**Kick-off: linear air bearing stage for inspection tools**

Builders of wafer inspection and metrology tools need a single-axis air bearing stage with its own motor and position feedback. Present rolling stages shed particles and need grease, and neither is allowed near the wafer. We plan 200 a year, at a works cost under €4,500.

**Duty**
- Usable stroke: at least 200 mm, horizontal.
- Payload: 350 N on the table.
- Speed: 400 mm/s, reached within 60 mm at full payload.
- Continuous thrust: 20 N.
- Vertical stiffness: at least 150 N/µm.
- Position read in steps of 100 nm or finer.
- An overrun at full speed and payload must end without the bearing faces touching.

**Limits**
- Envelope, with everything fitted and at any position: 560 × 280 × 80 mm high.
- Mass: 16 kg.
- Clean room at 20 ± 2 °C. No lubricant.

**What the host tool gives**
- Lapped granite with M5 inserts in two rows 100 mm apart, at 65 mm pitch.
- One 6 mm tube of clean dry air at 5 bar, for at most 60 l/min. There is no other fluid service.
- A three-phase servo drive, 48 V, 5 A peak.
- Cables with size 0 push-pull plugs. The tool builder hangs cable trays on the stage with M3 screws.
- Payload fixtures with six M5 screws: two columns 100 mm apart, three rows at 64 mm pitch.

**Our means**
We turn, mill, grind, lap, spark-erode and weld in house, and have a clean assembly room and a measuring room. Suppliers cover castings, mouldings, sheet metal, extrusions, printed parts, ceramics, springs, coatings, windings, circuit boards and catalogue parts.

Please come back with a layout, the load cases and a verdict on each target.

**Design reasoning**

**What the brief asks of the films, motor and stops**

1. **Rating.** I rate the stage at 400 N and 500 mm/s, above the brief's 350 N and 400 mm/s. The carriage should weigh about 5 kg.
   - Acceleration at the brief's limits: (35.7 + 5) kg × 0.4² / (2 × 0.06 m) = 54 N.
   - Overrun at my rating, with peak thrust (decision 9) still on: 45.8 kg × 0.5² / 2 + 67.5 N × 0.015 m = 6.7 J.

**Holding the carriage down with one air line**

2. **Six films in opposed pairs.** A flat carriage held down by vacuum is simpler, but the host has no vacuum line. So the carriage wraps round two wings of the guide, with films above, below and outside each. A load narrows one film and raises its pressure while the opposite film loses pressure.
   - The upper films carry the payload, so they are larger: 2 × 30 × 185 = 11,100 mm², against 2 × 22 × 185 = 8,140 mm² below.
   - 400 N over the upper films is only 0.036 MPa.
   - With the carriage centred and the air off, the gaps are 11 µm above, below and at each side.
   - The table is 32 mm thick, which leaves 1 mm under the ceiling. A 22 mm table, 18 mm over its relief, would dish by 5 µm under 400 N and leave only 400 N / (2 + 5) µm = 57 N/µm at its middle. With 28 mm over the relief, the dish is 5 µm × (18 / 28)³ = 1.3 µm.

3. **Aluminium 6061-T6 for guide and carriage.** The guide's section is about 4,960 mm². Over 458 mm, steel would weigh 17.8 kg, more than the whole allowance; aluminium weighs 6.1 kg. A steel guide in an aluminium carriage would also shift the side gaps: 187 mm × 11 × 10⁻⁶ × 2 K = 4 µm out of 22 µm.

4. **An extruded guide.** Cut from a solid bar, 44% of the metal would become chips. The section is open and constant, so the cost target favours a die at 200 a year. All six ways stay open to the grinding wheel.

5. **Small orifices.** There are 36, at 30 mm pitch, each a 0.15 mm bore in a ruby jewel, held in a brass insert. Running choked at 5 bar with no losses, they pass about 45 l/min. Holes of 0.2 mm would raise that ceiling to 80 l/min, over the allowance. The pocket over each jewel is only 1.25 mm wide and 0.05 mm deep, because air trapped in a larger one can make the film hammer.

6. **One inlet for five plates.** Air enters the far keeper, rises through the far side plate, crosses the table, and goes down the near side plate to the near keeper. O-rings of 1.5 mm cord in 1.15 mm seats seal the four crossings, at 23% squeeze.

**Fitting a motor under an 80 mm ceiling**

7. **The motor lies in the trough between the wings.** The magnet track is 28 mm high. Stacked on a plain rail of the same height as this guide, it would lift the table to about 107 mm. In the trough, its top stays 2 mm below the table's relieved underside, and the table's top is at 79 mm.

8. **No iron in the moving coils.** An iron-cored motor pulls on its track and would load the films unevenly. Here six coils form a blade between facing magnets. The magnet gap is 16 − 2 × 5 = 6 mm and the blade is 4.4 + 2 × 0.3 = 5 mm thick, so 0.5 mm is free each side. Tolerances may take 0.3 mm of it.

9. **Coils in series.** Two coils in series per phase give an estimated 15 N/A: 22.5 N at 1.5 A, and 67.5 N at 4.5 A for a second or two. In parallel, the 54 N case would need about 7 A, over the drive's limit.

10. **Track in three equal sections.** Each is 143.6 mm long with eight poles a side. Steel yokes return the flux and a steel spine holds them apart.

**Stopping 46 kg off the centreline**

11. **Shock absorbers.** The motor fills the middle, so the stops sit 49 mm to one side and every stop turns the carriage. A rubber pad with 3 mm of travel would take 5.9 J and peak at 2 × 5.9 J / 0.003 m = 3.9 kN, or 190 N m of yaw. A 15 mm absorber at 85% efficiency gives 6.7 / (0.015 × 0.85) = 530 N and 26 N m. I estimate that the side films bear about 27 N m.

12. **Length follows from the stops.** The limit marks are 230 mm apart. Another 1 mm of gap and 15 mm of absorber at each end make 262 mm. Guide: 262 + 185 + 2 × 5.5 = 458 mm. Two 21 mm end plates bring the stage to 500 mm.

**Reading position and leading cables out**

13. **Optical scale on the trough wall.** It is 295 mm long and carries index and limit marks, so no separate switches are needed. The readhead's slots give it 1.4 mm of adjustment and cannot let it touch the scale.

14. **A duct across the carriage's front** takes the encoder cable to the near side. The motor cable leaves on the far side. The duct passes 3.5 mm above the front end plate.

**How each family is made**

- Guide: extruded, stress-relieved, milled, ground, hard anodised and lapped. The wheel runs out in undercuts 2 mm wide and 0.5 mm deep at the root of each wing.
- Table, side plates, keepers: milled from plate or bar, ground, hard anodised and lapped. Galleries are 4.2 mm wide and 172 mm long, so they are gun-drilled and must be straight and open at one end.
- End plates, bar, dog, blocks, bracket, duct, covers, holders: milled from bar, with round inside corners.
- Yokes: laser-cut and ground. Spines: milled and ground. Both are nickel-plated.
- Inserts: turned from brass C360.
- Blade: coils wound on G10 formers, then epoxy cast under vacuum between G10 skins and into the coil bar.
- Star board: etched FR4.
- Bought: magnets, jewels, scale, readhead, absorbers, sockets, thermistor, air elbow, pressure switch with its tee (not in the model yet), O-rings, plugs, pins, saddles and screws.

**Order of assembly**

1. Press the inserts into the anodised plates, lap the ways, then lap the keeper seats in a trial fit.
2. Flush the plates, bond the jewels, plug the galleries and check each orifice's flow.
3. Bond the scale to the guide. Build the track sections and screw them in.
4. Screw blade, dog and readhead under the table.
5. Lay in the O-rings, hang the side plates on their pins, and add screws and keepers.
6. Fit sockets, duct and covers.
7. With the air on, slide the carriage onto the guide.
8. Fit the stops, then the end plates.

**Check against the brief**

| Target | Verdict |
|---|---|
| Stroke 200 mm | Met: 230 mm between limit marks |
| Payload 350 N | To be tested; films sized for 400 N |
| 400 mm/s within 60 mm | To be tested; 3.26 J / 67.5 N = 48 mm |
| Thrust 20 N | To be tested; 22.5 N estimated |
| Stiffness 150 N/µm | Missed at the table's middle: about 200 N/µm estimated for the films, still to be tested, but 400 N also dishes the table by about 1.3 µm; 400 N / (2 + 1.3) µm = 121 N/µm |
| Steps of 100 nm | Met: 50 nm readhead |
| Overrun without touching | To be tested; about 16 N m of yaw at the brief's limits, pitch not yet sized |
| 560 × 280 × 80 mm | Met: 500 × 249.5 × 79 mm, over the air elbow |
| 16 kg | Met: 14.8 kg |
| Air, 60 l/min at 5 bar | Met: at most about 45 l/min |
| Drive 48 V, 5 A | Current open: our 4.5 A peak is an rms value, and the tool builder must say whether the drive's 5 A is too. If it is the crest, 5 / √2 × 15 = 53 N misses the 54 N, and the winding must give more thrust per ampere; voltage at top speed to be tested |
| 20 ± 2 °C, no lubricant | Temperature met: one alloy round the films, which pass the coils' 7 W at about 0.1 K. Lubricant open: the ways run dry, but such absorbers hold oil; the tool builder must allow a sealed type, or a dry stop must replace them. Particles to be measured |
| Granite, fixture, tube, plugs, trays | Met: M5 holes on the given pitches, 6 mm push-in elbow, size 0 sockets, M3 holes |
| €4,500 at 200 a year | Not costed; parts and hours must be priced before release. The extruded guide, plain bar stock and catalogue parts serve it |

**Trade-offs, open points and one miss to mend**

- At my full rating the stop uses 26 of about 27 N m. That is too close for an estimate, so the yaw that the side films bear has to be worked out before release. A runaway above top speed can ground the films, so the stage's setting sheet, still to be written, must put the drive's overspeed trip at 500 mm/s. Any payload adds pitch, as it sits at least 41 mm above the absorbers. I have not sized this; the same calculation must cover it and show how tall a payload may be.
- At the end of travel 5.5 mm remain between carriage and end plate, enough to trap a finger. This hazard stays open: the host tool must guard the stage, and its builder has yet to be asked.
- The table's top dishes by an estimated 2 µm with the air on, and 3.3 µm under 400 N. At 150 N/µm, 400 N may sink the table's middle by 2.7 µm in all. The table takes 1.3 µm of that, so the films need about 400 N / 1.34 µm = 300 N/µm, against 200 now. Which gaps, orifices and film widths give that within the air allowance has still to be worked out and tried before release; the model doesn't have these stiffer films.
- There is no brake. The servo holds position. A pressure switch on a 6 mm push-in tee has still to be added to the parts. It is to go in the box with each stage, for the host's air tube, and must be wired to stop the drive if the air fails.
- Each table is lapped to its own guide, so carriages cannot be swapped.

design.py (build123d, millimetres) builds the pieces and their assembly, and ends with product, the parts list, where each made piece names the folder of its shop programs. Its other words: bodies: what moves as one, the first standing still; joins: how the copies of a body hold; joints: a tree, each at 0 in the pose drawn; after: joints that move first; stops: copies that meet at the end of a range; followers: pushed along until they touch; cables: drawn only; order: each copy with the way it comes from, and how far; show: about six seconds of the product at work; stands: false if it is held, hung or bolted down; mounted: what a wall, door or bench holds; along: threaded on before the wire is fixed; in_place: wound, tied or threaded where it sits; carries: the load of its use; yearly: how many are made in a year; spec: the ratings, loads, sizes and flows of such a product; harnesses: wires and cables with their ends, holds and runs, cut to length; tolerances: datums, sizes and fits that matter, by piece. Part 1 of 2:

FILE: design.py
"""Linear air bearing stage: a carriage floats on six air films round a winged guide, driven by an ironless motor."""
import itertools
from typing import NamedTuple

from build123d import *


UP, DOWN, FRONT, REAR, NEAR, FAR = (0, 0, 1), (0, 0, -1), (-1, 0, 0), (1, 0, 0), (0, -1, 0), (0, 1, 0)
STANDING, HANGING = (Align.CENTER, Align.CENTER, Align.MIN), (Align.CENTER, Align.CENTER, Align.MAX)


class Thread(NamedTuple):
    """An ISO thread with its ISO 4762 head and the holes that take it."""
    d: float
    pitch: float
    clearance: float
    counterbore: float
    head: float
    key: float


M2, M2_5, M3 = Thread(2, 0.4, 2.4, 4.2, 3.8, 1.5), Thread(2.5, 0.45, 2.9, 5.2, 4.5, 2), Thread(3, 0.5, 3.4, 6, 5.5, 2.5)
M4, M5 = Thread(4, 0.7, 4.5, 8, 7, 3), Thread(5, 0.8, 5.5, 10, 8.5, 4)
M9_FINE = Thread(9, 0.6, 9.1, 0, 0, 0)  # size 0 push-pull panel socket
M10_FINE = Thread(10, 1, 0, 0, 0, 0)  # miniature shock absorber

# Guide and end plates
GUIDE_L, GUIDE_W, GUIDE_H, WING_T, TROUGH_W, FLOOR_T = 458, 187, 47, 30, 114, 21
FOOT_W, GUIDE_CHAMFER = 136, 0.5
UNDERCUT_W, UNDERCUT_DEPTH = 2, 0.5  # wheel and lap run out here, at the root of each wing
WING_Z = GUIDE_H - WING_T
BOLT_PITCH, BOLT_Y, DOWEL_D, DOWEL_X, DOWEL_Y = 65, 50, 5, 113, 47
END_W, END_T, END_LIFT, END_HOLLOW, END_CHAMFER = 216, 21, 1, 12, 1.5
END_SCREWS = [(-77.5, 32.5), (-35.5, 12.5), (35.5, 12.5), (77.5, 32.5)]
TRAY_Z = (10, 39)

# Carriage
FILM, SIDE_FILM = 0.011, 0.011  # gaps with the air off; 5 bar springs them to 14 um above, 10 below and 14 at the sides
CARRIAGE_X, CARRIAGE_L = 28, 185
STROKE, OVERRUN = 230, 1  # between the limit marks, and from each to its shock absorber
TABLE_W, TABLE_T, TABLE_Z, TABLE_CHAMFER = GUIDE_W + 2 * SIDE_FILM, 32, GUIDE_H + FILM, 0.5
RELIEF, TOP_LAND = 4, 30  # the table clears the track, and bears on a land over each wing
EXHAUST_W, EXHAUST_DEPTH = 3, 1  # the films vent along the four inside corners
CEILING = TABLE_Z + RELIEF
LOAD_X, LOAD_Y = 50, 64
SIDE_T, SIDE_H, SIDE_Z = 17, 51.5, WING_Z - FILM
FAR_SIDE_H, FAR_SIDE_BEVEL = 45, 7.5  # the far plate stays below the table's edge
SIDE_COLUMNS, SIDE_PITCH, SIDE_ROWS = 9, 20, (6.5, 16.5)  # rows above the table's underside
SIDE_PIN_D, SIDE_PIN_L, SIDE_PIN_OUT, SIDE_PIN_X, PIN_SLOT_L, PIN_SLOT_W = 4, 10, 4, (-50, 50), 7, 4.02  # ISO 2338 4 m6
CARRIER_HOLES = {-1: [(-12.5, 11), (12, 9.5), (48.5, 9.5), (82.5, 24.5)], 1: [(10, 5.5), (50, 5.5)]}
KEEPER_T = 12  # the keepers run the carriage's full length
KEEPER_REACH = 24

# Air passages
ORIFICES, ORIFICE_PITCH, ORIFICE_D, JEWEL_D, JEWEL_T = 6, 30, 0.15, 1.2, 0.5
JEWEL_SEAT, JEWEL_SINK = 1.25, 0.05  # air trapped in a wider pocket would make the film hammer
SEAT_D, SEAT_DEPTH, INSERT_TIGHT = 4, 4.5, 0.027  # ISO 286 H7/u6
INSERT_L, INSERT_BORE, INSERT_LEAD = 3.5, 0.8, 0.3
GALLERY_D, GALLERY_L, GALLERY_DEPTH, RISER_X, PLUG_L, PORT_DEPTH = 4.2, 172, 6.5, 70, 6, 8
TABLE_GALLERY_Y, TABLE_GALLERY_Z = 75, 9
RING_BORE, RING_CORD, RING_SEAT = 5, 1.5, 1.15

# Motor
SECTIONS, SECTION_L, SECTION_GAP, TRACK_Y, TRACK_W, YOKE_T, SPINE_W, SPINE_H = 3, 144, 0.4, -33, 41, 6, 10, 16
GROUP_PITCH, GROUP_SPREAD = 48, 12
SPOT_Y, SPOT_D, SPOT_DEPTH = 13, 3.4, 0.5  # drilled at the end where a yoke starts with a north pole
MAGNET_L, MAGNET_T = 28, 5
POLE_PITCH, MAGNET_W = 18, 14
MOTOR_Z = FLOOR_T + YOKE_T + SPINE_H / 2
COILS, COIL_PITCH = 6, POLE_PITCH * 4 / 3  # three coils span four poles
COIL_W, COIL_L, COIL_T, COIL_LEG, EYE_R, COIL_Y = 21.5, 34, 4.4, 8.5, 0.5, -3
TURNS, FLAT_WIRE = 112, (2, 0.12)  # two decks, wound outward from the wire's middle, so that both ends lie on the rim
COIL_OHMS, PHASE_AMPS, NEWTONS_AN_AMP, BUS_VOLTS, TOP_SPEED = 0.5, 1.5, 15, 48, 500
SKIN = 0.3  # glass laminate over each face of the coils
EYE_W, EYE_L = COIL_W - 2 * COIL_LEG, COIL_L - 2 * COIL_LEG
BLADE_L, BLADE_W, BLADE_T, BLADE_Y = 148, 39, COIL_T + 2 * SKIN, -2.5
BEAD_D, BEAD_Y, LEAD_D, LEAD_L, LEAD_PITCH, LEAD_HOLE = 2.4, 5.5, 0.4, 28.5, 1.6, 0.7  # thermistor between the first two coils
PIN_D, PIN_L, PIN_PITCH = 0.8, 20, 3
BAR_L, BAR_H, BAR_Y, BAR_W, GROOVE_W, PIN_WAY, WAY_FILL = 150, 25, 9, 22, BLADE_T + 0.2, 8, 12
GROOVE_DEPTH = BLADE_Y + BLADE_W / 2 - BAR_Y
BAR_SCREW_Y, BAR_SCREWS = 24, 5
BOARD_X, BOARD_Y, BOARD_T = (-88, 72), (-14.5, 9), 1.6
BOARD_SCREW_X, BOARD_SCREW_Y, BOARD_HOLE, PAD_HOLE = (-70, -12, 60), -10.5, 2.7, 1.1
PLUG_X, PLUG_WAYS, PLUG_PITCH, PEG_AHEAD, PEG_HOLE = -77.6, 6, 2.5, 7.2, 1.7  # latching power header

# Stops
STOP_Y, STOP_Z, STOP_X, STOP_L, STOP_W, STOP_H, KEY_HOLE = -49, 37.5, 202.5, 31, 14, 23.5, 10
CAP_X, CAP_D, CAP_L, ABSORBER_L = 161, 9, 8, 54
ABSORBER_STROKE, ROD_D, ROD_L, LOCK_NUT_AF, LOCK_NUT_T = 15, 3, 25, 12, 3  # stops the rated load from top speed with about 530 N
DOG_L, DOG_W, DOG_H = 2 * (CAP_X - OVERRUN) - STROKE, 12, 19
DOG_SCREW_X = (-36, -4, 28)
TOE_L, TOE_H, TOE_SCREW_X = 51, 9, (-60, -48)  # the block's screws lie ahead of the cap, where a key reaches them

# Encoder
SCALE_X, SCALE_H, SCALE_Z = -212, 15, 34.5
SCALE_L, SCALE_T, LEDGE_W = 295, 2, 1  # the scale stands on a ledge of the wall
LEDGE_Z = SCALE_Z - SCALE_H / 2
SLOT_X, SLOT_PLAY, HEAD_Y = (-87.5, -67), 2, 48.5
HEAD_X, HEAD_L, HEAD_W, HEAD_H, HEAD_PITCH, SLOT_SINK = -65, 22, 11, 11, 14, 21
BRACKET_X, BRACKET_H, HEAD_PLAY = (-91.5, -54), 11, 1  # the head cannot be set so far out that it meets the scale

# Cable duct, covers and sockets
DUCT_L, DUCT_T, DUCT_H, DUCT_SCREW_Y, DUCT_SCREW_PITCH, EDGE_CHAMFER = 248, 10, 18, 76.5, 12, 1
DUCT_Z = SIDE_Z + SIDE_H - DUCT_H / 2
CHANNEL_W, CHANNEL_DEPTH, CHANNEL_IN, CHANNEL_OUT = 7, 7, (18, 54), (-122, -100)
SADDLES = [(63, -1, 0), (109, -2.5, 30)]  # y, z and slant on the duct's face
SADDLE_L, SADDLE_W, SADDLE_H, SADDLE_BASE = 7, 10, 5, 1.2
GRIP_X, GRIP_Z, GRIP_SLANT = -76, 20.5, 6  # a third saddle takes the strain off the encoder socket
COVER_X, COVER_Z, COVER_T, COVER_R, COVER_GAP = (-102.5, -41), -11.5, 13.5, 4, 0.2
COVER_SCREW_X, COVER_SCREW_Z = (-87.5, -47.5), (28, 32)
COVER_DEPTH, COVER_WALL, COVER_BOSS, POCKET_R = 12, 2.5, 3.5, 3.5
NOTCH_Z = SIDE_H - DUCT_H - COVER_GAP
FAR_COVER_Z, FAR_COVER_STEP, FAR_COVER_SCREWS = (-2.5, 26.5), (-80, -72), [(-87.5, 28), (-70, 3)]
HOLDER_T, HOLDER_W, HOLDER_Z, HOLDER_SCREW_Z = 7, 11.7, (-18, 6.5), (-14.5, -8.3)  # heights from the socket's axis
SOCKET_Y, SOCKET_Z = 6, {-1: 21.5, 1: 17.5}  # the plugs pass above the cable carriers' brackets
SOCKET_L, RING_NUT_D, RING_NUT_T = 18, 11, 2.5
HOLDER_X = COVER_X[1] - HOLDER_T / 2


class Holes(NamedTuple):
    """Like holes in one face; the mouth is widened if they are sunk, tapped or reamed."""
    name: str
    face: tuple
    mouths: list
    d: float
    depth: float
    kind: str = "plain"
    mouth_d: float = 0
    mouth_depth: float = 0
    through: bool = False


class Pocket(NamedTuple):
    """A box that is milled out from one face, between two corners."""
    name: str
    face: tuple
    corner: tuple
    opposite: tuple
    radius: float


def row(count, pitch, middle=0):
    return [middle + (i - (count - 1) / 2) * pitch for i in range(count)]


def grid(*axes):
    return list(itertools.product(*[a if isinstance(a, (list, tuple)) else [a] for a in axes]))


def tapped(name, face, mouths, thread, length, depth=None):
    return Holes(name, face, mouths, round(thread.d - thread.pitch, 2), depth or length + 3 * thread.pitch, "tapped", thread.d, length)


def sunk(name, face, mouths, thread, thickness, sink):
    return Holes(name, face, mouths, thread.clearance, thickness, "sunk", thread.counterbore, sink, True)


def insert_seats(face, y, depth):
    return Holes("insert seats", face, grid(row(ORIFICES, ORIFICE_PITCH), y, 0), SEAT_D - 0.1, depth, "reamed", SEAT_D, SEAT_DEPTH)


def gallery(y, z):
    return tapped("gallery", REAR, grid(CARRIAGE_L / 2, y, z), M5, PORT_DEPTH, GALLERY_L)


def ring_port(face, mouth):
    return Holes("O-ring port", face, [mouth], GALLERY_D, GALLERY_DEPTH, "sunk", RING_BORE + 2 * RING_CORD, RING_SEAT)


def lengthwise(name, face, y0, y1, floor, radius):
    return Pocket(name, face, (-CARRIAGE_L / 2 - OPEN, y0, 0), (CARRIAGE_L / 2 + OPEN, y1, floor), radius)


def named(*features):
    return {feature.name: feature for feature in features}


SECTION_X, GROUP_X, SIDE_X, COIL_X = row(SECTIONS, SECTION_L), row(3, GROUP_PITCH), row(SIDE_COLUMNS, SIDE_PITCH), row(COILS, COIL_PITCH)
YOKE_SCREW_X = [x for group in GROUP_X for x in row(2, 2 * GROUP_SPREAD, group)]
PIN_X = [x for coil in COIL_X for x in row(2, PIN_PITCH, coil)]
BEAD_X = COIL_X[0] + COIL_PITCH / 2
WAY_X = sorted([BEAD_X, *COIL_X])
TABLE_RISE = TABLE_Z - SIDE_Z
OPEN = 10  # an open pocket runs out so far past the edge

GUIDE_HOLES = named(
    # ISO 4762 M5 into the machine's granite
    sunk("base bolts", UP, grid(row(7, BOLT_PITCH), BOLT_Y, FLOOR_T) + grid(row(5, BOLT_PITCH), -BOLT_Y, FLOOR_T), M5, FLOOR_T, 8),
    Holes("base dowels", UP, grid((-DOWEL_X, DOWEL_X), DOWEL_Y, FLOOR_T), DOWEL_D, FLOOR_T, "reamed", through=True),  # ISO 2338 5 m6
    tapped("track", UP, grid(row(3 * SECTIONS, GROUP_PITCH), TRACK_Y + SPINE_W / 2, FLOOR_T), M3, 6.5),
    tapped("stop blocks", UP, grid([end * (STOP_X + x) for end in (-1, 1) for x in TOE_SCREW_X], STOP_Y, FLOOR_T), M5, 10),
    tapped("front plate", FRONT, [(-GUIDE_L / 2, y, z) for y, z in END_SCREWS], M5, 11),
    tapped("rear plate", REAR, [(GUIDE_L / 2, y, z) for y, z in END_SCREWS], M5, 11))
END_HOLES = {end: named(
    sunk("screws", (end, 0, 0), [(end * END_T, y, z) for y, z in END_SCREWS], M5, END_T, 5.5),
    Holes("way to the damping screw", (end, 0, 0), [(end * END_T, STOP_Y, STOP_Z)], KEY_HOLE, END_T - END_HOLLOW, through=True),
    tapped("near cable tray", NEAR, grid(end * END_T / 2, -END_W / 2, TRAY_Z), M3, 6),
    tapped("far cable tray", FAR, grid(end * END_T / 2, END_W / 2, TRAY_Z), M3, 6)) for end in (-1, 1)}
END_POCKET = {end: Pocket("room for the cable loop", (-end, 0, 0), (0, -TROUGH_W / 2, FLOOR_T),
                          (end * END_HOLLOW, TROUGH_W / 2, GUIDE_H + OPEN), 7) for end in (-1, 1)}
YOKE_HOLES = named(
    sunk("spine screws", UP, grid(YOKE_SCREW_X, SPINE_W / 2, YOKE_T), M3, YOKE_T, 3.2),
    sunk("track screws", UP, grid(GROUP_X, SPINE_W / 2, YOKE_T), M3, YOKE_T, 3.2),
    Holes("pole spot", UP, [(YOKE_SCREW_X[0], SPOT_Y, YOKE_T)], SPOT_D, SPOT_DEPTH))
SPINE_HOLES = named(
    Holes("track screws", UP, grid(GROUP_X, SPINE_W / 2, SPINE_H), M3.clearance, SPINE_H, through=True),
    tapped("upper yoke", UP, grid(YOKE_SCREW_X, SPINE_W / 2, SPINE_H), M3, 6.5, 8.5),
    tapped("lower yoke", DOWN, grid(YOKE_SCREW_X, SPINE_W / 2, 0), M3, 6.5, 8.5),
    tapped("edge mounting", NEAR, grid(row(3, GROUP_PITCH, -GROUP_SPREAD / 2), 0, SPINE_H / 2), M4, 5.5))
TABLE_HOLES = named(
    insert_seats(DOWN, (-TABLE_GALLERY_Y, TABLE_GALLERY_Y), TABLE_GALLERY_Z),
    gallery((-TABLE_GALLERY_Y, TABLE_GALLERY_Y), TABLE_GALLERY_Z),
    Holes("cross gallery", FAR, [(RISER_X, TABLE_W / 2, TABLE_GALLERY_Z)], GALLERY_D, TABLE_W / 2 + TABLE_GALLERY_Y + 3),
    Holes("near feed", NEAR, [(-RISER_X, -TABLE_W / 2, TABLE_GALLERY_Z)], GALLERY_D, TABLE_W / 2 - TABLE_GALLERY_Y + 3),
    tapped("load", UP, grid((-LOAD_X, LOAD_X), row(3, LOAD_Y), TABLE_T), M5, 10),  # ISO metric M5, for the user's chuck or fixture
    sunk("coil bar", UP, grid(row(BAR_SCREWS, COIL_PITCH), BAR_SCREW_Y, TABLE_T), M4, TABLE_T - RELIEF, 15),
    sunk("dog", UP, grid(DOG_SCREW_X, STOP_Y, TABLE_T), M4, TABLE_T - RELIEF, 15),
    tapped("near side plate", NEAR, grid(SIDE_X, -TABLE_W / 2, SIDE_ROWS), M4, 8.5),
    tapped("far side plate", FAR, grid(SIDE_X, TABLE_W / 2, SIDE_ROWS[0]), M4, 8.5),
    *[Holes(name, (0, side, 0), grid(SIDE_PIN_X, side * TABLE_W / 2, SIDE_ROWS[0]), SIDE_PIN_D - 0.2, 8, "reamed", SIDE_PIN_D - 0.02, 6.5)
      for name, side in (("near pins", -1), ("far pins", 1))],
    tapped("duct", FRONT, grid(-CARRIAGE_L / 2, (-DUCT_SCREW_Y, DUCT_SCREW_Y), row(2, DUCT_SCREW_PITCH, DUCT_Z - TABLE_Z)), M2, 5.5))
LAND_Y = row(2, TOP_LAND, TABLE_GALLERY_Y)
TABLE_POCKETS = [
    lengthwise("relief", DOWN, -LAND_Y[0], LAND_Y[0], RELIEF, 7),
    *[lengthwise("exhaust", DOWN, side * LAND_Y[1], side * (TABLE_W / 2 + 2 * OPEN), EXHAUST_DEPTH, 7) for side in (-1, 1)],
    *[Pocket(name, face, (x - w / 2, HEAD_Y - (w + play) / 2, top), (x + w / 2, HEAD_Y + (w + play) / 2, floor), w / 2)
      for name, face, w, play, top, floor in [("head slot", UP, M2_5.counterbore, SLOT_PLAY, TABLE_T, TABLE_T - SLOT_SINK),
                                              ("screw slot", DOWN, M2_5.clearance, HEAD_PLAY, RELIEF, TABLE_T - SLOT_SINK + 0.5)] for x in SLOT_X]]
PIN_SLOT_Z = row(2, PIN_SLOT_W, TABLE_RISE + SIDE_ROWS[0])
PIN_SLOTS = {side: [Pocket("pin slot", (0, -side, 0), (x - PIN_SLOT_L / 2, 0, PIN_SLOT_Z[0]),
                           (x + PIN_SLOT_L / 2, side * (SIDE_PIN_OUT + 0.5), PIN_SLOT_Z[1]), PIN_SLOT_W / 2) for x in SIDE_PIN_X] for side in (-1, 1)}
SIDE_HOLES = {side: named(
    insert_seats((0, -side, 0), 0, GALLERY_DEPTH)._replace(mouths=grid(row(ORIFICES, ORIFICE_PITCH), 0, WING_T / 2)),
    gallery(side * GALLERY_DEPTH, WING_T / 2),
    Holes("riser", DOWN, [(side * RISER_X, side * GALLERY_DEPTH, 0)], GALLERY_D, WING_T + TABLE_GALLERY_Z + 3),
    ring_port((0, -side, 0), (side * RISER_X, 0, TABLE_RISE + TABLE_GALLERY_Z)),
    sunk("table", (0, side, 0), grid(SIDE_X, side * SIDE_T, [TABLE_RISE + z for z in rows]), M4, SIDE_T, sink),
    tapped("keeper", DOWN, grid(SIDE_X, side * SIDE_T / 2, 0), M4, 9.5),
    tapped("cover", (0, side, 0), [(x, side * SIDE_T, z) for x, z in cover], M2_5, 6),
    tapped("holder", (0, side, 0), grid(HOLDER_X, side * SIDE_T, [SOCKET_Z[side] + z for z in HOLDER_SCREW_Z]), M2_5, 6),
    tapped("cable carrier", (0, side, 0), [(x, side * SIDE_T, z) for x, z in CARRIER_HOLES[side]], M3, 5))
    for side, rows, sink, cover in [(-1, SIDE_ROWS, 4.3, list(zip(COVER_SCREW_X, COVER_SCREW_Z))), (1, SIDE_ROWS[:1], 8.3, FAR_COVER_SCREWS)]}
SIDE_HOLES[-1] |= named(tapped("saddle", NEAR, [(GRIP_X, -SIDE_T, GRIP_Z)], M2, 5.5))
KEEPER_HOLES = named(
    insert_seats(UP, KEEPER_REACH / 2, GALLERY_DEPTH),
    gallery(KEEPER_REACH / 2, -GALLERY_DEPTH),
    tapped("air port", NEAR, [(-RISER_X, -SIDE_T, -GALLERY_DEPTH)], M5, PORT_DEPTH - 0.5, SIDE_T + KEEPER_REACH / 2),  # M5 pneumatic port
    ring_port(UP, (-RISER_X, -GALLERY_DEPTH, 0)),
    sunk("screws", DOWN, grid(SIDE_X, -SIDE_T / 2, -KEEPER_T), M4, KEEPER_T, 4.3),
    tapped("cover", NEAR, grid(COVER_SCREW_X, -SIDE_T, -KEEPER_T / 2), M2_5, 6))
KEEPER_EXHAUST = lengthwise("exhaust", UP, -EXHAUST_W / 2, EXHAUST_W / 2, -EXHAUST_DEPTH, EXHAUST_W / 2)
BAR_HOLES = named(
    tapped("table", UP, grid(row(BAR_SCREWS, COIL_PITCH), BAR_SCREW_Y - BAR_Y, 0), M4, 8.5),
    Holes("pin ways", FAR, grid(WAY_X, BAR_W, MOTOR_Z - CEILING), PIN_WAY, BAR_W - GROOVE_DEPTH + 0.2, "flat"),
    tapped("board", FAR, grid(BOARD_SCREW_X, BAR_W, MOTOR_Z - CEILING - BOARD_SCREW_Y), M2_5, 5.5))
BAR_GROOVE = Pocket("blade groove", NEAR, (-BAR_L / 2 - OPEN, 0, MOTOR_Z - CEILING - GROOVE_W / 2),
                    (BAR_L / 2 + OPEN, GROOVE_DEPTH, MOTOR_Z - CEILING + GROOVE_W / 2), 2.5)
DOG_HOLES = named(tapped("table", UP, grid(DOG_SCREW_X, 0, 0), M4, 8.5))
STOP_HOLES = named(
    sunk("screws", UP, grid(TOE_SCREW_X, 0, TOE_H), M5, TOE_H, 5.2),
    tapped("absorber", REAR, [(STOP_L / 2, 0, STOP_Z - FLOOR_T)], M10_FINE, STOP_L + 2 * M10_FINE.pitch))
STOP_STEP = Pocket("step over the toe", UP, (-STOP_L / 2 - TOE_L - OPEN, -STOP_W / 2 - OPEN, STOP_H), (-STOP_L / 2, STOP_W / 2 + OPEN, TOE_H), 7)
BRACKET_HOLES = named(
    tapped("table", UP, grid(SLOT_X, 0, 0), M2_5, 6),
    tapped("readhead", DOWN, grid(row(2, HEAD_PITCH, HEAD_X), 0, -BRACKET_H), M2_5, 6))
HEAD_HOLES = Holes("screws", DOWN, grid(row(2, HEAD_PITCH), 0, -HEAD_H), M2_5.clearance, HEAD_H)
DUCT_HOLES = named(
    sunk("screws", FRONT, grid(-DUCT_T, (-DUCT_SCREW_Y, DUCT_SCREW_Y), row(2, DUCT_SCREW_PITCH)), M2, DUCT_T, 2.6),
    tapped("saddles", FRONT, [(-DUCT_T, y, z) for y, z, _ in SADDLES], M2, 5.5))
DUCT_POCKETS = [
    Pocket("channel", REAR, (0, CHANNEL_OUT[0], -CHANNEL_W / 2), (-CHANNEL_DEPTH, CHANNEL_IN[1], CHANNEL_W / 2), POCKET_R),
    Pocket("way in", REAR, (0, CHANNEL_IN[0], -DUCT_H), (-CHANNEL_DEPTH, CHANNEL_IN[1], CHANNEL_W / 2), POCKET_R),
    Pocket("way out", REAR, (0, CHANNEL_OUT[0], -DUCT_H), (-CHANNEL_DEPTH, CHANNEL_OUT[1], CHANNEL_W / 2), POCKET_R)]
COVER_HOLES = {side: sunk("screws", (0, side, 0), [(x, side * COVER_T, z) for x, z in places], M2_5, COVER_T, 2.7) for side, places in [
    (-1, list(zip(COVER_SCREW_X, COVER_SCREW_Z)) + grid(COVER_SCREW_X, -KEEPER_T / 2)), (1, FAR_COVER_SCREWS)]}
ROOM_Z = {side: (z + HOLDER_Z[0] - 0.4, z + HOLDER_Z[1] + 0.4) for side, z in SOCKET_Z.items()}
ROOM_X, BOSS_X, BOSS_Z = COVER_X[0] + COVER_WALL, row(2, 2 * COVER_BOSS, COVER_SCREW_X[0]), COVER_SCREW_Z[0] - COVER_BOSS
COVER_POCKETS = {
    -1: [Pocket("socket room", FAR, (BOSS_X[1], 0, ROOM_Z[-1][0]), (COVER_X[1] + OPEN, -COVER_DEPTH, ROOM_Z[-1][1]), POCKET_R),
         Pocket("cable way", FAR, (ROOM_X, 0, ROOM_Z[-1][0]), (GRIP_X, -COVER_DEPTH, BOSS_Z), POCKET_R),
         Pocket("way to the duct", FAR, (ROOM_X, 0, ROOM_Z[-1][0]), (BOSS_X[0], -COVER_DEPTH, NOTCH_Z + OPEN), POCKET_R)],
    1: [Pocket("socket room", NEAR, (HOLDER_X - HOLDER_T - POCKET_R, 0, ROOM_Z[1][0]), (COVER_X[1] + OPEN, COVER_DEPTH, ROOM_Z[1][1]), POCKET_R),
        Pocket("cable way", NEAR, (COVER_X[0] - OPEN, 0, SOCKET_Z[1] - 7), (HOLDER_X, COVER_DEPTH, ROOM_Z[1][1]), POCKET_R)]}
COVER_NOTCH = Pocket("notch for the duct", UP, (COVER_X[0] - OPEN, OPEN, SIDE_H), (-CARRIAGE_L / 2 + COVER_GAP, -COVER_T - OPEN, NOTCH_Z), 7)
HOLDER_HOLES = named(
    sunk("screws", FAR, grid(0, HOLDER_W, HOLDER_SCREW_Z), M2_5, HOLDER_W, 4.7),
    Holes("socket", REAR, [(HOLDER_T / 2, SOCKET_Y, 0)], M9_FINE.clearance, HOLDER_T, through=True))


def drill(*patterns):
    """Cuts hole patterns in the part that is being built."""
    for holes in patterns:
        with Locations(*[Plane(mouth, z_dir=holes.face) for mouth in holes.mouths]):
            Cylinder(holes.d / 2, holes.depth, align=HANGING, mode=Mode.SUBTRACT)
            if holes.mouth_d:
                Cylinder(holes.mouth_d / 2, holes.mouth_depth, align=HANGING, mode=Mode.SUBTRACT)


def hollow(*pockets):
    """Cuts pockets in the part that is being built."""
    for pocket in pockets:
        plane = Plane((Vector(pocket.corner) + Vector(pocket.opposite)) / 2, x_dir=FAR if pocket.face[0] else REAR, z_dir=pocket.face)
        length, width, depth = (2 * abs(v) for v in plane.to_local_coords(Vector(pocket.corner)))
        with BuildSketch(plane) as outline:
            if min(length, width) > 2 * pocket.radius + 0.01:
                RectangleRounded(length, width, pocket.radius)
            else:
                SlotOverall(max(length, width), min(length, width), rotation=90 * (width > length))
        extrude(outline.sketch, depth / 2, both=True, mode=Mode.SUBTRACT)


def guide_section(stock=0):
    """The corners (y, z) of the guide, with stock all round."""
    half = [(FOOT_W / 2 + stock, -stock), (FOOT_W / 2 + stock, WING_Z - stock), (GUIDE_W / 2 + stock, WING_Z - stock),
            (GUIDE_W / 2 + stock, GUIDE_H + stock), (TROUGH_W / 2 - stock, GUIDE_H + stock), (TROUGH_W / 2 - stock, FLOOR_T + stock)]
    return half + [(-y, z) for y, z in reversed(half)]


LEAD_INS = [Plane((x, side * y, z), x_dir=REAR, z_dir=way) for x, side in grid(row(2, GUIDE_L), (-1, 1))
            for y, z, way in ((TROUGH_W / 2, GUIDE_H, (0, side, 0)), (FOOT_W / 2, WING_Z, (0, side, 0)), (GUIDE_W / 2, 0, UP))]


def make_guide():
    with BuildPart() as guide:
        with BuildSketch(Plane.YZ):
            Polygon(*guide_section(), align=None)
        extrude(amount=GUIDE_L / 2, both=True)
        chamfer([edge for edge in guide.edges().filter_by(Axis.X) if not edge.is_interior], GUIDE_CHAMFER)
        with Locations(*LEAD_INS):  # each way has a lead-in for the carriage
            Box(GUIDE_CHAMFER * 2 ** 0.5, GUIDE_CHAMFER * 2 ** 0.5, GUIDE_W, align=STANDING, rotation=(0, 0, 45), mode=Mode.SUBTRACT)
        with Locations((0, (TROUGH_W - LEDGE_W) / 2, FLOOR_T)):
            Box(GUIDE_L, LEDGE_W, LEDGE_Z - FLOOR_T, align=STANDING)
        with Locations(*grid(0, row(2, FOOT_W + UNDERCUT_W), WING_Z)):
            Box(GUIDE_L, UNDERCUT_W, UNDERCUT_DEPTH, align=STANDING, mode=Mode.SUBTRACT)
        drill(*GUIDE_HOLES.values())
    return guide.part


def end_plate(end):
    with BuildPart() as plate:
        with Locations((end * END_T / 2, 0, END_LIFT)):
            Box(END_T, END_W, GUIDE_H - END_LIFT, align=STANDING)
        chamfer(plate.edges().filter_by(Axis.X), END_CHAMFER)
        hollow(END_POCKET[end])
        drill(*END_HOLES[end].values())
    return plate.part


def make_front_plate():
    return end_plate(-1)


def make_rear_plate():
    return end_plate(1)


def make_table():
    with BuildPart() as table:
        Box(CARRIAGE_L, TABLE_W, TABLE_T, align=STANDING)
        chamfer(table.edges().group_by(Axis.Z)[-1], TABLE_CHAMFER)
        hollow(*TABLE_POCKETS)
        drill(*TABLE_HOLES.values())
    return table.part


def make_near_side_plate():
    with BuildPart() as plate:
        Box(CARRIAGE_L, SIDE_T, SIDE_H, align=(Align.CENTER, Align.MAX, Align.MIN))
        hollow(*PIN_SLOTS[-1])
        drill(*SIDE_HOLES[-1].values())
    return plate.part


def make_far_side_plate():
    with BuildPart() as plate:
        Box(CARRIAGE_L, SIDE_T, FAR_SIDE_H, align=(Align.CENTER, Align.MIN, Align.MIN))
        chamfer(plate.edges().group_by(Axis.Z)[-1].sort_by(Axis.Y)[-1], FAR_SIDE_BEVEL)
        hollow(*PIN_SLOTS[1])
        drill(*SIDE_HOLES[1].values())
    return plate.part


def make_keeper():
    with BuildPart() as keeper:
        with Locations((0, (KEEPER_REACH - SIDE_T) / 2)):
            Box(CARRIAGE_L, SIDE_T + KEEPER_REACH, KEEPER_T, align=HANGING)
        hollow(KEEPER_EXHAUST)
        drill(*KEEPER_HOLES.values())
    return keeper.part


def make_orifice_insert():
    with BuildPart() as insert:
        Cylinder((SEAT_D + INSERT_TIGHT) / 2, INSERT_L, align=HANGING)
        chamfer(insert.edges().sort_by(Axis.Z)[0], INSERT_LEAD)
        CounterBoreHole(INSERT_BORE / 2, JEWEL_SEAT / 2, JEWEL_SINK + JEWEL_T)
    return insert.part


def make_yoke():
    with BuildPart() as yoke:
        Box(SECTION_L - SECTION_GAP, TRACK_W, YOKE_T, align=(Align.CENTER, Align.MIN, Align.MIN))
        drill(*YOKE_HOLES.values())
    return yoke.part


def make_spine():
    with BuildPart() as spine:
        Box(SECTION_L - SECTION_GAP, SPINE_W, SPINE_H, align=(Align.CENTER, Align.MIN, Align.MIN))
        drill(*SPINE_HOLES.values())
    return spine.part


def make_coil():
    with BuildPart() as coil:
        with BuildSketch():
            RectangleRounded(COIL_W, COIL_L, EYE_R + COIL_LEG)
            RectangleRounded(EYE_W, EYE_L, EYE_R, mode=Mode.SUBTRACT)
        extrude(amount=COIL_T / 2, both=True)
    return coil.part


def make_coil_former():
    with BuildPart() as former:
        with BuildSketch():
            RectangleRounded(EYE_W, EYE_L, EYE_R)
        extrude(amount=COIL_T / 2, both=True)
    return former.part


def make_blade_skin():
    with BuildPart() as skin:
        Box(BLADE_L, BLADE_W, SKIN)
    return skin.part


def make_coil_terminal():
    with BuildPart() as pin:
        Cylinder(PIN_D / 2, PIN_L, align=STANDING)
    return pin.part


COIL_PLACES = [Location((x, COIL_Y - BLADE_Y, 0)) for x in COIL_X]
PIN_PLACES = [Location((x, COIL_Y - BLADE_Y + COIL_L / 2, 0), (-90, 0, 0)) for x in PIN_X]
SKIN_PLACES = [Location((0, 0, z)) for z in row(2, COIL_T + SKIN)]
BEAD_PLACE = Location((BEAD_X, BEAD_Y - BLADE_Y, 0), (-90, 0, 0))
BAR_PLACE = Location((0, BAR_Y - BLADE_Y, CEILING - MOTOR_Z))


def make_coil_casting():
    terminal, thermistor = make_coil_terminal(), make_thermistor()
    with BuildPart() as blade:
        Box(BLADE_L, BLADE_W, COIL_T)
        with Locations(*[Plane((x, BLADE_W / 2, 0), z_dir=FAR) for x in WAY_X]):  # the resin rises in the bar's pin ways
            Cylinder(PIN_WAY / 2, WAY_FILL, align=STANDING)
        with BuildSketch():
            with Locations(*COIL_PLACES):
                RectangleRounded(COIL_W, COIL_L, EYE_R + COIL_LEG)
        extrude(amount=COIL_T / 2, both=True, mode=Mode.SUBTRACT)
        with Locations(*PIN_PLACES):
            add(terminal, mode=Mode.SUBTRACT)
        with Locations(BEAD_PLACE):
            add(thermistor, mode=Mode.SUBTRACT)
    return blade.part


def make_coil_bar():
    with BuildPart() as bar:
        Box(BAR_L, BAR_W, BAR_H, align=(Align.CENTER, Align.MIN, Align.MAX))
        hollow(BAR_GROOVE)
        drill(*BAR_HOLES.values())
    return bar.part


def make_star_board():
    with BuildPart() as board:
        with BuildSketch():
            with Locations((sum(BOARD_X) / 2, sum(BOARD_Y) / 2)):
                Rectangle(BOARD_X[1] - BOARD_X[0], BOARD_Y[1] - BOARD_Y[0])
            with Locations(*grid(BOARD_SCREW_X, BOARD_SCREW_Y)):
                Circle(BOARD_HOLE / 2, mode=Mode.SUBTRACT)
            with Locations(*grid(PIN_X, 0), *grid(PLUG_X, row(PLUG_WAYS, PLUG_PITCH, -PLUG_PITCH / 2))):
                Circle(PAD_HOLE / 2, mode=Mode.SUBTRACT)
            with Locations(*grid(row(2, LEAD_PITCH, BEAD_X), 0)):
                Circle(LEAD_HOLE / 2, mode=Mode.SUBTRACT)
            with Locations(*grid(PLUG_X - PEG_AHEAD, row(2, (PLUG_WAYS - 1) * PLUG_PITCH, -PLUG_PITCH / 2))):
                Circle(PEG_HOLE / 2, mode=Mode.SUBTRACT)
        extrude(amount=BOARD_T)
    return board.part


def make_stop_dog():
    with BuildPart() as dog:
        Box(DOG_L, DOG_W, DOG_H, align=HANGING)
        drill(*DOG_HOLES.values())
    return dog.part


def make_stop_block():
    with BuildPart() as block:
        Box(STOP_L, STOP_W, STOP_H, align=STANDING)
        with Locations((-(STOP_L + TOE_L) / 2, 0)):
            Box(TOE_L, STOP_W, TOE_H, align=STANDING)
        drill(*STOP_HOLES.values())
    return block.part


def make_readhead_bracket():
    with BuildPart() as bracket:
        with Locations((sum(BRACKET_X) / 2, 0)):
            Box(BRACKET_X[1] - BRACKET_X[0], HEAD_W, BRACKET_H, align=HANGING)
        drill(*BRACKET_HOLES.values())
    return bracket.part


def make_cable_duct():
    with BuildPart() as duct:
        Box(DUCT_T, DUCT_L, DUCT_H, align=(Align.MAX, Align.CENTER, Align.CENTER))
        chamfer(duct.edges().filter_by(Axis.X).group_by(Axis.Z)[-1], EDGE_CHAMFER)
        hollow(*DUCT_POCKETS)
        drill(*DUCT_HOLES.values())
    return duct.part


def make_near_cover():
    with BuildPart() as cover:
        with Locations((sum(COVER_X) / 2, -COVER_T / 2, COVER_Z)):
            Box(COVER_X[1] - COVER_X[0], COVER_T, SIDE_H - COVER_Z, align=STANDING)
        hollow(COVER_NOTCH)
        chamfer(cover.edges().group_by(Axis.Z)[-1].sort_by(Axis.Y)[0], EDGE_CHAMFER)
        fillet(cover.edges().group_by(Axis.X)[0].sort_by(Axis.Y)[0], COVER_R)
        hollow(*COVER_POCKETS[-1])
        drill(COVER_HOLES[-1])
    return cover.part


def make_far_cover():
    (front, rear), (bottom, top) = COVER_X, FAR_COVER_Z
    with BuildPart() as cover:
        with BuildSketch(Plane.XZ) as outline:
            Polygon((front, bottom), (rear, bottom), (rear, top), (FAR_COVER_STEP[1], top), (FAR_COVER_STEP[0], NOTCH_Z), (front, NOTCH_Z), align=None)
            fillet(outline.vertices().sort_by_distance((FAR_COVER_STEP[1], top))[0], 8)
        extrude(amount=-COVER_T)
        hollow(*COVER_POCKETS[1])
        drill(COVER_HOLES[1])
    return cover.part


def make_socket_holder():
    with BuildPart() as holder:
        with Locations((0, HOLDER_W / 2, HOLDER_Z[0])):
            Box(HOLDER_T, HOLDER_W, HOLDER_Z[1] - HOLDER_Z[0], align=STANDING)
        drill(*HOLDER_HOLES.values())
    return holder.part


# Bought parts
ELBOW_STUD, ELBOW_RISE, ELBOW_REACH, ELBOW_D, ELBOW_BORE, TUBE_D = 4, 10, 17, 10, 2.5, 6


def make_cap_screw(thread, length):
    with BuildPart() as screw:
        Cylinder(thread.head / 2, thread.d, align=STANDING)
        chamfer(screw.edges().sort_by(Axis.Z)[-1], thread.d / 10)
        Cylinder(thread.d / 2, length, align=HANGING)
        with BuildSketch(Plane.XY.offset(thread.d)):
            RegularPolygon(thread.key / 2, 6, major_radius=False)
        extrude(amount=-0.55 * thread.d, mode=Mode.SUBTRACT)
    return screw.part


def make_gallery_plug():
    with BuildPart() as plug:
        Cylinder(M5.d / 2, PLUG_L, align=HANGING)
        with BuildSketch():
            RegularPolygon(M5.d / 4, 6, major_radius=False)
        extrude(amount=-M5.d / 2, mode=Mode.SUBTRACT)
    return plug.part


def make_orifice_jewel():
    with BuildPart() as jewel:
        Cylinder(JEWEL_D / 2, JEWEL_T, align=HANGING)
        Hole(ORIFICE_D / 2)
    return jewel.part


def make_air_elbow():
    with BuildPart() as elbow:
        with BuildSketch():
            RegularPolygon(4, 6, major_radius=False)
        extrude(amount=3)
        Cylinder(M5.d / 2, ELBOW_STUD, align=HANGING)
        Cylinder(3.5, ELBOW_RISE, align=STANDING)
        with Locations(Plane((ELBOW_REACH, 0, ELBOW_RISE), z_dir=REAR)):
            Cylinder(ELBOW_D / 2, ELBOW_REACH + ELBOW_D / 2, align=HANGING)
        drill(Holes("tube", REAR, [(ELBOW_REACH, 0, ELBOW_RISE)], 4, ELBOW_REACH + 2, "sunk", TUBE_D, 13),
              Holes("stud", DOWN, [(0, 0, -ELBOW_STUD)], ELBOW_BORE, ELBOW_STUD + ELBOW_RISE))
    return elbow.part


def make_socket():
    with BuildPart() as socket:
        Cylinder(M9_FINE.d / 2, SOCKET_L, align=HANGING)
        Cylinder(5, 1.2, align=STANDING)
        Hole(3.5, 9)
    return socket.part


def make_socket_nut():
    with BuildPart() as nut:
        Cylinder(RING_NUT_D / 2, RING_NUT_T, align=HANGING)
        Hole(M9_FINE.d / 2)
        with Locations((0, 0, -RING_NUT_T)):
            Box(RING_NUT_D, 1.2, 0.6, align=STANDING, mode=Mode.SUBTRACT)
    return nut.part


def make_shock_absorber():
    with BuildPart() as body:
        Cylinder(M10_FINE.d / 2, ABSORBER_L, align=STANDING)
        chamfer(body.edges().filter_by(GeomType.CIRCLE), 0.6)
        Cylinder(ROD_D / 2 + 0.025, ROD_L + 1, align=STANDING, mode=Mode.SUBTRACT)
        with Locations((0, 0, ABSORBER_L)):  # the damping screw is set to suit the load
            Box(5, 1, 1.5, align=HANGING, mode=Mode.SUBTRACT)
    return body.part


def make_absorber_plunger():
    with BuildPart() as plunger:
        Cylinder(CAP_D / 2, CAP_L, align=HANGING)
        fillet(plunger.edges().sort_by(Axis.Z)[0], 1.5)
        Cylinder(ROD_D / 2, ROD_L, align=STANDING)
    return plunger.part


def make_absorber_nut():
    with BuildPart() as nut:
        with BuildSketch():
            RegularPolygon(LOCK_NUT_AF / 2, 6, major_radius=False, rotation=30)
        extrude(amount=LOCK_NUT_T)
        Hole(M10_FINE.d / 2)
    return nut.part


def make_side_pin():
    with BuildPart() as pin:
        Cylinder(SIDE_PIN_D / 2, SIDE_PIN_L, align=STANDING)
        chamfer(pin.edges().filter_by(GeomType.CIRCLE), SIDE_PIN_D / 10)
    return pin.part


def make_thermistor():
    with BuildPart() as thermistor:
        Sphere(BEAD_D / 2)
        with Locations(*grid(row(2, LEAD_PITCH), 0)):
            Cylinder(LEAD_D / 2, LEAD_L, align=STANDING)
    return thermistor.part


def make_readhead():
    with BuildPart() as head:
        Box(HEAD_L, HEAD_W, HEAD_H, align=HANGING)
        drill(HEAD_HOLES)
    return head.part


def make_tie_saddle():
    with BuildPart() as saddle:
        Box(SADDLE_L, SADDLE_W, SADDLE_H, align=STANDING)
        fillet(saddle.edges().filter_by(Axis.Z), 1)
        drill(sunk("screw", UP, [(0, 0, SADDLE_H)], M2, SADDLE_H, SADDLE_H - SADDLE_BASE))
        with Locations((0, 0, SADDLE_BASE + M2.d)):
            Box(3, SADDLE_W, 1, align=STANDING, mode=Mode.SUBTRACT)
    return saddle.part


def seats(place, holes, depth=None):
    """Where screws, plugs, rings or inserts sit in a placed piece's holes: on the counterbore's floor, or at a depth."""
    return [place * Plane(mouth, z_dir=holes.face).offset(-(holes.mouth_depth if depth is None else depth)).location for mouth in holes.mouths]


# Places
AT_END = {end: Location((end * GUIDE_L / 2, 0, 0)) for end in (-1, 1)}
AT_SPINES = [Location((x, TRACK_Y, FLOOR_T + YOKE_T)) for x in SECTION_X]
AT_YOKES = [spine * side for spine in AT_SPINES for side in (Rot(0, 180, 0), Pos(0, 0, SPINE_H))]
POLES = SECTION_L // POLE_PITCH
AT_MAGNETS = [yoke * Pos(x, TRACK_W - MAGNET_L / 2, -MAGNET_T / 2) for yoke in AT_YOKES for x in row(POLES, POLE_PITCH)]  # poles alternate
AT_STOPS = [Location((end * STOP_X, STOP_Y, FLOOR_T), (0, 0, 90 - 90 * end)) for end in (-1, 1)]
AT_PLUNGERS = [Location((end * (CAP_X + CAP_L), STOP_Y, STOP_Z), (0, 90 * end, 0)) for end in (-1, 1)]
AT_LOCK_NUTS = [Location((end * (STOP_X + STOP_L / 2), STOP_Y, STOP_Z), (0, 90 * end, 0)) for end in (-1, 1)]
AT_TABLE = Location((CARRIAGE_X, 0, TABLE_Z))
AT_SIDE = {side: Location((CARRIAGE_X, side * TABLE_W / 2, SIDE_Z)) for side in (-1, 1)}
AT_KEEPER = {-1: AT_SIDE[-1], 1: AT_SIDE[1] * Rot(0, 0, 180)}
AT_COVER = {side: AT_SIDE[side] * Pos(0, side * SIDE_T, 0) for side in (-1, 1)}
AT_HOLDER = {side: AT_COVER[side] * Location((HOLDER_X, 0, z), (0, 0, 90 - 90 * side)) for side, z in SOCKET_Z.items()}
AT_SOCKET = {side: AT_COVER[side] * Location((COVER_X[1], side * SOCKET_Y, z), (0, 90, 0)) for side, z in SOCKET_Z.items()}
AT_BLADE = Location((CARRIAGE_X, BLADE_Y, MOTOR_Z))
AT_BOARD = Location((CARRIAGE_X, BAR_Y + BAR_W, MOTOR_Z), (-90, 0, 0))
AT_HEAD = Location((CARRIAGE_X + HEAD_X, HEAD_Y, CEILING - BRACKET_H))
AT_DUCT = Location((CARRIAGE_X - CARRIAGE_L / 2, 0, DUCT_Z))
AT_SADDLES = [AT_DUCT * Plane((-DUCT_T, y, z), x_dir=FAR, z_dir=FRONT).location * Rot(0, 0, slant) for y, z, slant in SADDLES]
AT_SADDLES.append(AT_COVER[-1] * Plane((GRIP_X, 0, GRIP_Z), x_dir=REAR, z_dir=NEAR).location * Rot(0, 0, GRIP_SLANT))
AT_ELBOW = AT_KEEPER[1] * Plane(KEEPER_HOLES["air port"].mouths[0], x_dir=FRONT, z_dir=NEAR).location
AIR_PLATES = {"Table-1": (AT_TABLE, TABLE_HOLES), "Near side plate-1": (AT_SIDE[-1], SIDE_HOLES[-1]), "Far side plate-1": (AT_SIDE[1], SIDE_HOLES[1]),
              "Keeper-1": (AT_KEEPER[-1], KEEPER_HOLES), "Keeper-2": (AT_KEEPER[1], KEEPER_HOLES)}


def in_air_plates(name, depth):
    return [seat for place, holes in AIR_PLATES.values() if name in holes for seat in seats(place, holes[name], depth)]


if __name__ == "__main__":
    yoke, spine, keeper, insert, coil, pin = make_yoke(), make_spine(), make_keeper(), make_orifice_insert(), make_coil(), make_coil_terminal()
    block, absorber, plunger, lock_nut = make_stop_block(), make_shock_absorber(), make_absorber_plunger(), make_absorber_nut()
    side_pin, holder, ring_nut, saddle = make_side_pin(), make_socket_holder(), make_socket_nut(), make_tie_saddle()
    magnet, ring = Box(MAGNET_W, MAGNET_L, MAGNET_T), Torus((RING_BORE + RING_CORD) / 2, RING_CORD / 2)
    jewel, plug, former, skin = make_orifice_jewel(), make_gallery_plug(), make_coil_former(), make_blade_skin()
    m2x6, m2x12, m3x8, m3x30 = make_cap_screw(M2, 6), make_cap_screw(M2, 12), make_cap_screw(M3, 8), make_cap_screw(M3, 30)
    m2_5x6, m2_5x12, m2_5x16 = make_cap_screw(M2_5, 6), make_cap_screw(M2_5, 12), make_cap_screw(M2_5, 16)
    m4x16, m4x20, m5x12, m5x25 = make_cap_screw(M4, 16), make_cap_screw(M4, 20), make_cap_screw(M5, 12), make_cap_screw(M5, 25)
    assembly = Compound(children=[
        Location() * make_guide(),  # Guide-1
        AT_END[-1] * make_front_plate(),  # Front plate-1
        AT_END[1] * make_rear_plate(),  # Rear plate-1
        *[at * m5x25 for end in (-1, 1) for at in seats(AT_END[end], END_HOLES[end]["screws"])],  # End screw
        *[at * spine for at in AT_SPINES],  # Spine
        *[at * yoke for at in AT_YOKES],  # Yoke
        *[at * magnet for at in AT_MAGNETS],  # Magnet
        *[at * m3x8 for place in AT_YOKES for at in seats(place, YOKE_HOLES["spine screws"])],  # Yoke screw
        *[at * m3x30 for place in AT_YOKES[1::2] for at in seats(place, YOKE_HOLES["track screws"])],  # Track screw
        Location((SCALE_X + SCALE_L / 2, (TROUGH_W - SCALE_T) / 2, SCALE_Z)) * Box(SCALE_L, SCALE_T, SCALE_H),  # Scale-1
        *[at * block for at in AT_STOPS],  # Stop block
        *[at * m5x12 for place in AT_STOPS for at in seats(place, STOP_HOLES["screws"])],  # Block screw
        *[at * Pos(0, 0, ABSORBER_STROKE) * absorber for at in AT_PLUNGERS],  # Shock absorber
        *[at * plunger for at in AT_PLUNGERS],  # Absorber plunger
        *[at * lock_nut for at in AT_LOCK_NUTS],  # Absorber nut
        AT_TABLE * make_table(),  # Table-1
        *[at * side_pin for name in ("near pins", "far pins") for at in seats(AT_TABLE, TABLE_HOLES[name], SIDE_PIN_L - SIDE_PIN_OUT)],  # Side pin
        AT_SIDE[-1] * make_near_side_plate(),  # Near side plate-1
        AT_SIDE[1] * make_far_side_plate(),  # Far side plate-1
        *[at * keeper for at in AT_KEEPER.values()],  # Keeper
        *[at * m4x20 for at in seats(AT_SIDE[-1], SIDE_HOLES[-1]["table"])],  # Near side screw
        *[at * m4x16 for at in seats(AT_SIDE[1], SIDE_HOLES[1]["table"])],  # Far side screw
        *[at * m4x16 for place in AT_KEEPER.values() for at in seats(place, KEEPER_HOLES["screws"])],  # Keeper screw
        *[at * insert for at in in_air_plates("insert seats", 0)],  # Orifice insert
        *[at * jewel for at in in_air_plates("insert seats", JEWEL_SINK)],  # Orifice jewel
        *[at * plug for at in in_air_plates("gallery", 0.2) + seats(AT_KEEPER[-1], KEEPER_HOLES["air port"], 0.2)],  # Gallery plug
        *[at * ring for at in in_air_plates("O-ring port", RING_SEAT / 2)],  # O-ring
        AT_ELBOW * make_air_elbow(),  # Air elbow-1
        AT_BLADE * BAR_PLACE * make_coil_bar(),  # Coil bar-1
        AT_BLADE * make_coil_casting(),  # Coil casting-1
        *[AT_BLADE * at * coil for at in COIL_PLACES],  # Coil
        *[AT_BLADE * at * former for at in COIL_PLACES],  # Coil former
        *[AT_BLADE * at * skin for at in SKIN_PLACES],  # Blade skin
        *[AT_BLADE * at * pin for at in PIN_PLACES],  # Coil terminal
        AT_BLADE * BEAD_PLACE * make_thermistor(),  # Thermistor-1
        AT_BOARD * make_star_board(),  # Star board-1
        *[AT_BOARD * Pos(x, BOARD_SCREW_Y, BOARD_T) * m2_5x6 for x in BOARD_SCREW_X],  # Board screw
        Location((CARRIAGE_X, STOP_Y, CEILING)) * make_stop_dog(),  # Stop dog-1
        *[at * m4x20 for name in ("coil bar", "dog") for at in seats(AT_TABLE, TABLE_HOLES[name])],  # Table screw
        Location((CARRIAGE_X, HEAD_Y, CEILING)) * make_readhead_bracket(),  # Readhead bracket-1
        *[AT_TABLE * Pos(x, HEAD_Y, TABLE_T - SLOT_SINK) * m2_5x12 for x in SLOT_X],  # Bracket screw
        AT_HEAD * make_readhead(),  # Readhead-1
        *[at * m2_5x16 for at in seats(AT_HEAD, HEAD_HOLES)],  # Readhead screw
        AT_DUCT * make_cable_duct(),  # Cable duct-1
        *[at * m2x12 for at in seats(AT_DUCT, DUCT_HOLES["screws"])],  # Duct screw
        *[at * saddle for at in AT_SADDLES],  # Tie saddle
        *[at * Pos(0, 0, SADDLE_BASE) * m2x6 for at in AT_SADDLES],  # Saddle screw
        *[at * holder for at in AT_HOLDER.values()],  # Socket holder
        *[at * m2_5x12 for place in AT_HOLDER.values() for at in seats(place, HOLDER_HOLES["screws"])],  # Holder screw
        AT_SOCKET[-1] * make_socket(),  # Encoder socket-1
        AT_SOCKET[1] * make_socket(),  # Motor socket-1
        *[at * Pos(0, 0, -HOLDER_T) * ring_nut for at in AT_SOCKET.values()],  # Socket nut
        AT_COVER[-1] * make_near_cover(),  # Near cover-1
        AT_COVER[1] * make_far_cover(),  # Far cover-1
        *[at * m2_5x16 for side in (-1, 1) for at in seats(AT_COVER[side], COVER_HOLES[side])],  # Cover screw
    ])

ALUMINIUM, STEEL, ANODISED = "aluminium 6061-T6", "mild steel S235", "#3c414a anodised aluminium"


def made(name, material=ALUMINIUM, finish=ANODISED, **more):
    return {name: {"folder": name.lower().replace(" ", "_"), "material": material, "finish": finish, **more}}


def copies(name, count, first=1):
    return [f"{name}-{first + i}" for i in range(count)]


def put(names, way=None, travel=40):
    step = {"put": [names] if isinstance(names, str) else names}
    return {**step, "from": way, "travel": travel} if way else step


def point(place, x=0, y=0, z=0):
    return [round(v, 3) for v in (place * Pos(x, y, z)).position]


def thread_on(thread, start, end, male=True):
    return [{"male": male, "d": thread.d, "pitch": thread.pitch, "from": start, "to": end}]


def lapped(points, place=0.006):
    # Bands of the single pieces; the ways are then lapped flat, and each table to its own guide, for films within 2 um
    return [{"at": at, "place": place, "ra": 0.1} for at in points]


def held(points, place):
    return [{"at": at, "place": place} for at in points]


def track_section(i):
    # The magnets are bonded in a comb jig; the upper yoke slides on from the end over a plastic spacer that fills the gap
    lower, upper = 2 * i, 2 * i + 1
    yokes = [{"group": f"yoke {k + 1}", "steps": [put(f"Yoke-{k + 1}"), put(copies("Magnet", POLES, POLES * k + 1), way)]}
             for k, way in ((lower, UP), (upper, DOWN))]
    return [{"group": f"track {i + 1}", "steps": [
        put(f"Spine-{i + 1}"),
        yokes[0], put(f"@yoke {lower + 1}", DOWN), put(copies("Yoke screw", 6, 6 * lower + 1), DOWN),
        yokes[1], put(f"@yoke {upper + 1}", FRONT, SECTION_L + 10), put(copies("Yoke screw", 6, 6 * upper + 1), UP)]},
        put(f"@track {i + 1}", UP, 60), put(copies("Track screw", 3, 3 * i + 1), UP)]


def end_stop(n, outward):
    return [{"group": f"stop {n}", "steps": [
        put(f"Stop block-{n}"), put([f"Shock absorber-{n}", f"Absorber plunger-{n}"], outward, 70), put(f"Absorber nut-{n}", outward)]},
        put(f"@stop {n}", UP), put(copies("Block screw", 2, 2 * n - 1), UP)]

def orifices(plate, way):
    # The open inserts go in after anodising and are lapped with the way; the jewels follow once the plate is flushed clean
    return [put(INSERTS[plate], way), put([insert.replace("insert", "jewel") for insert in INSERTS[plate]], way, 10)]
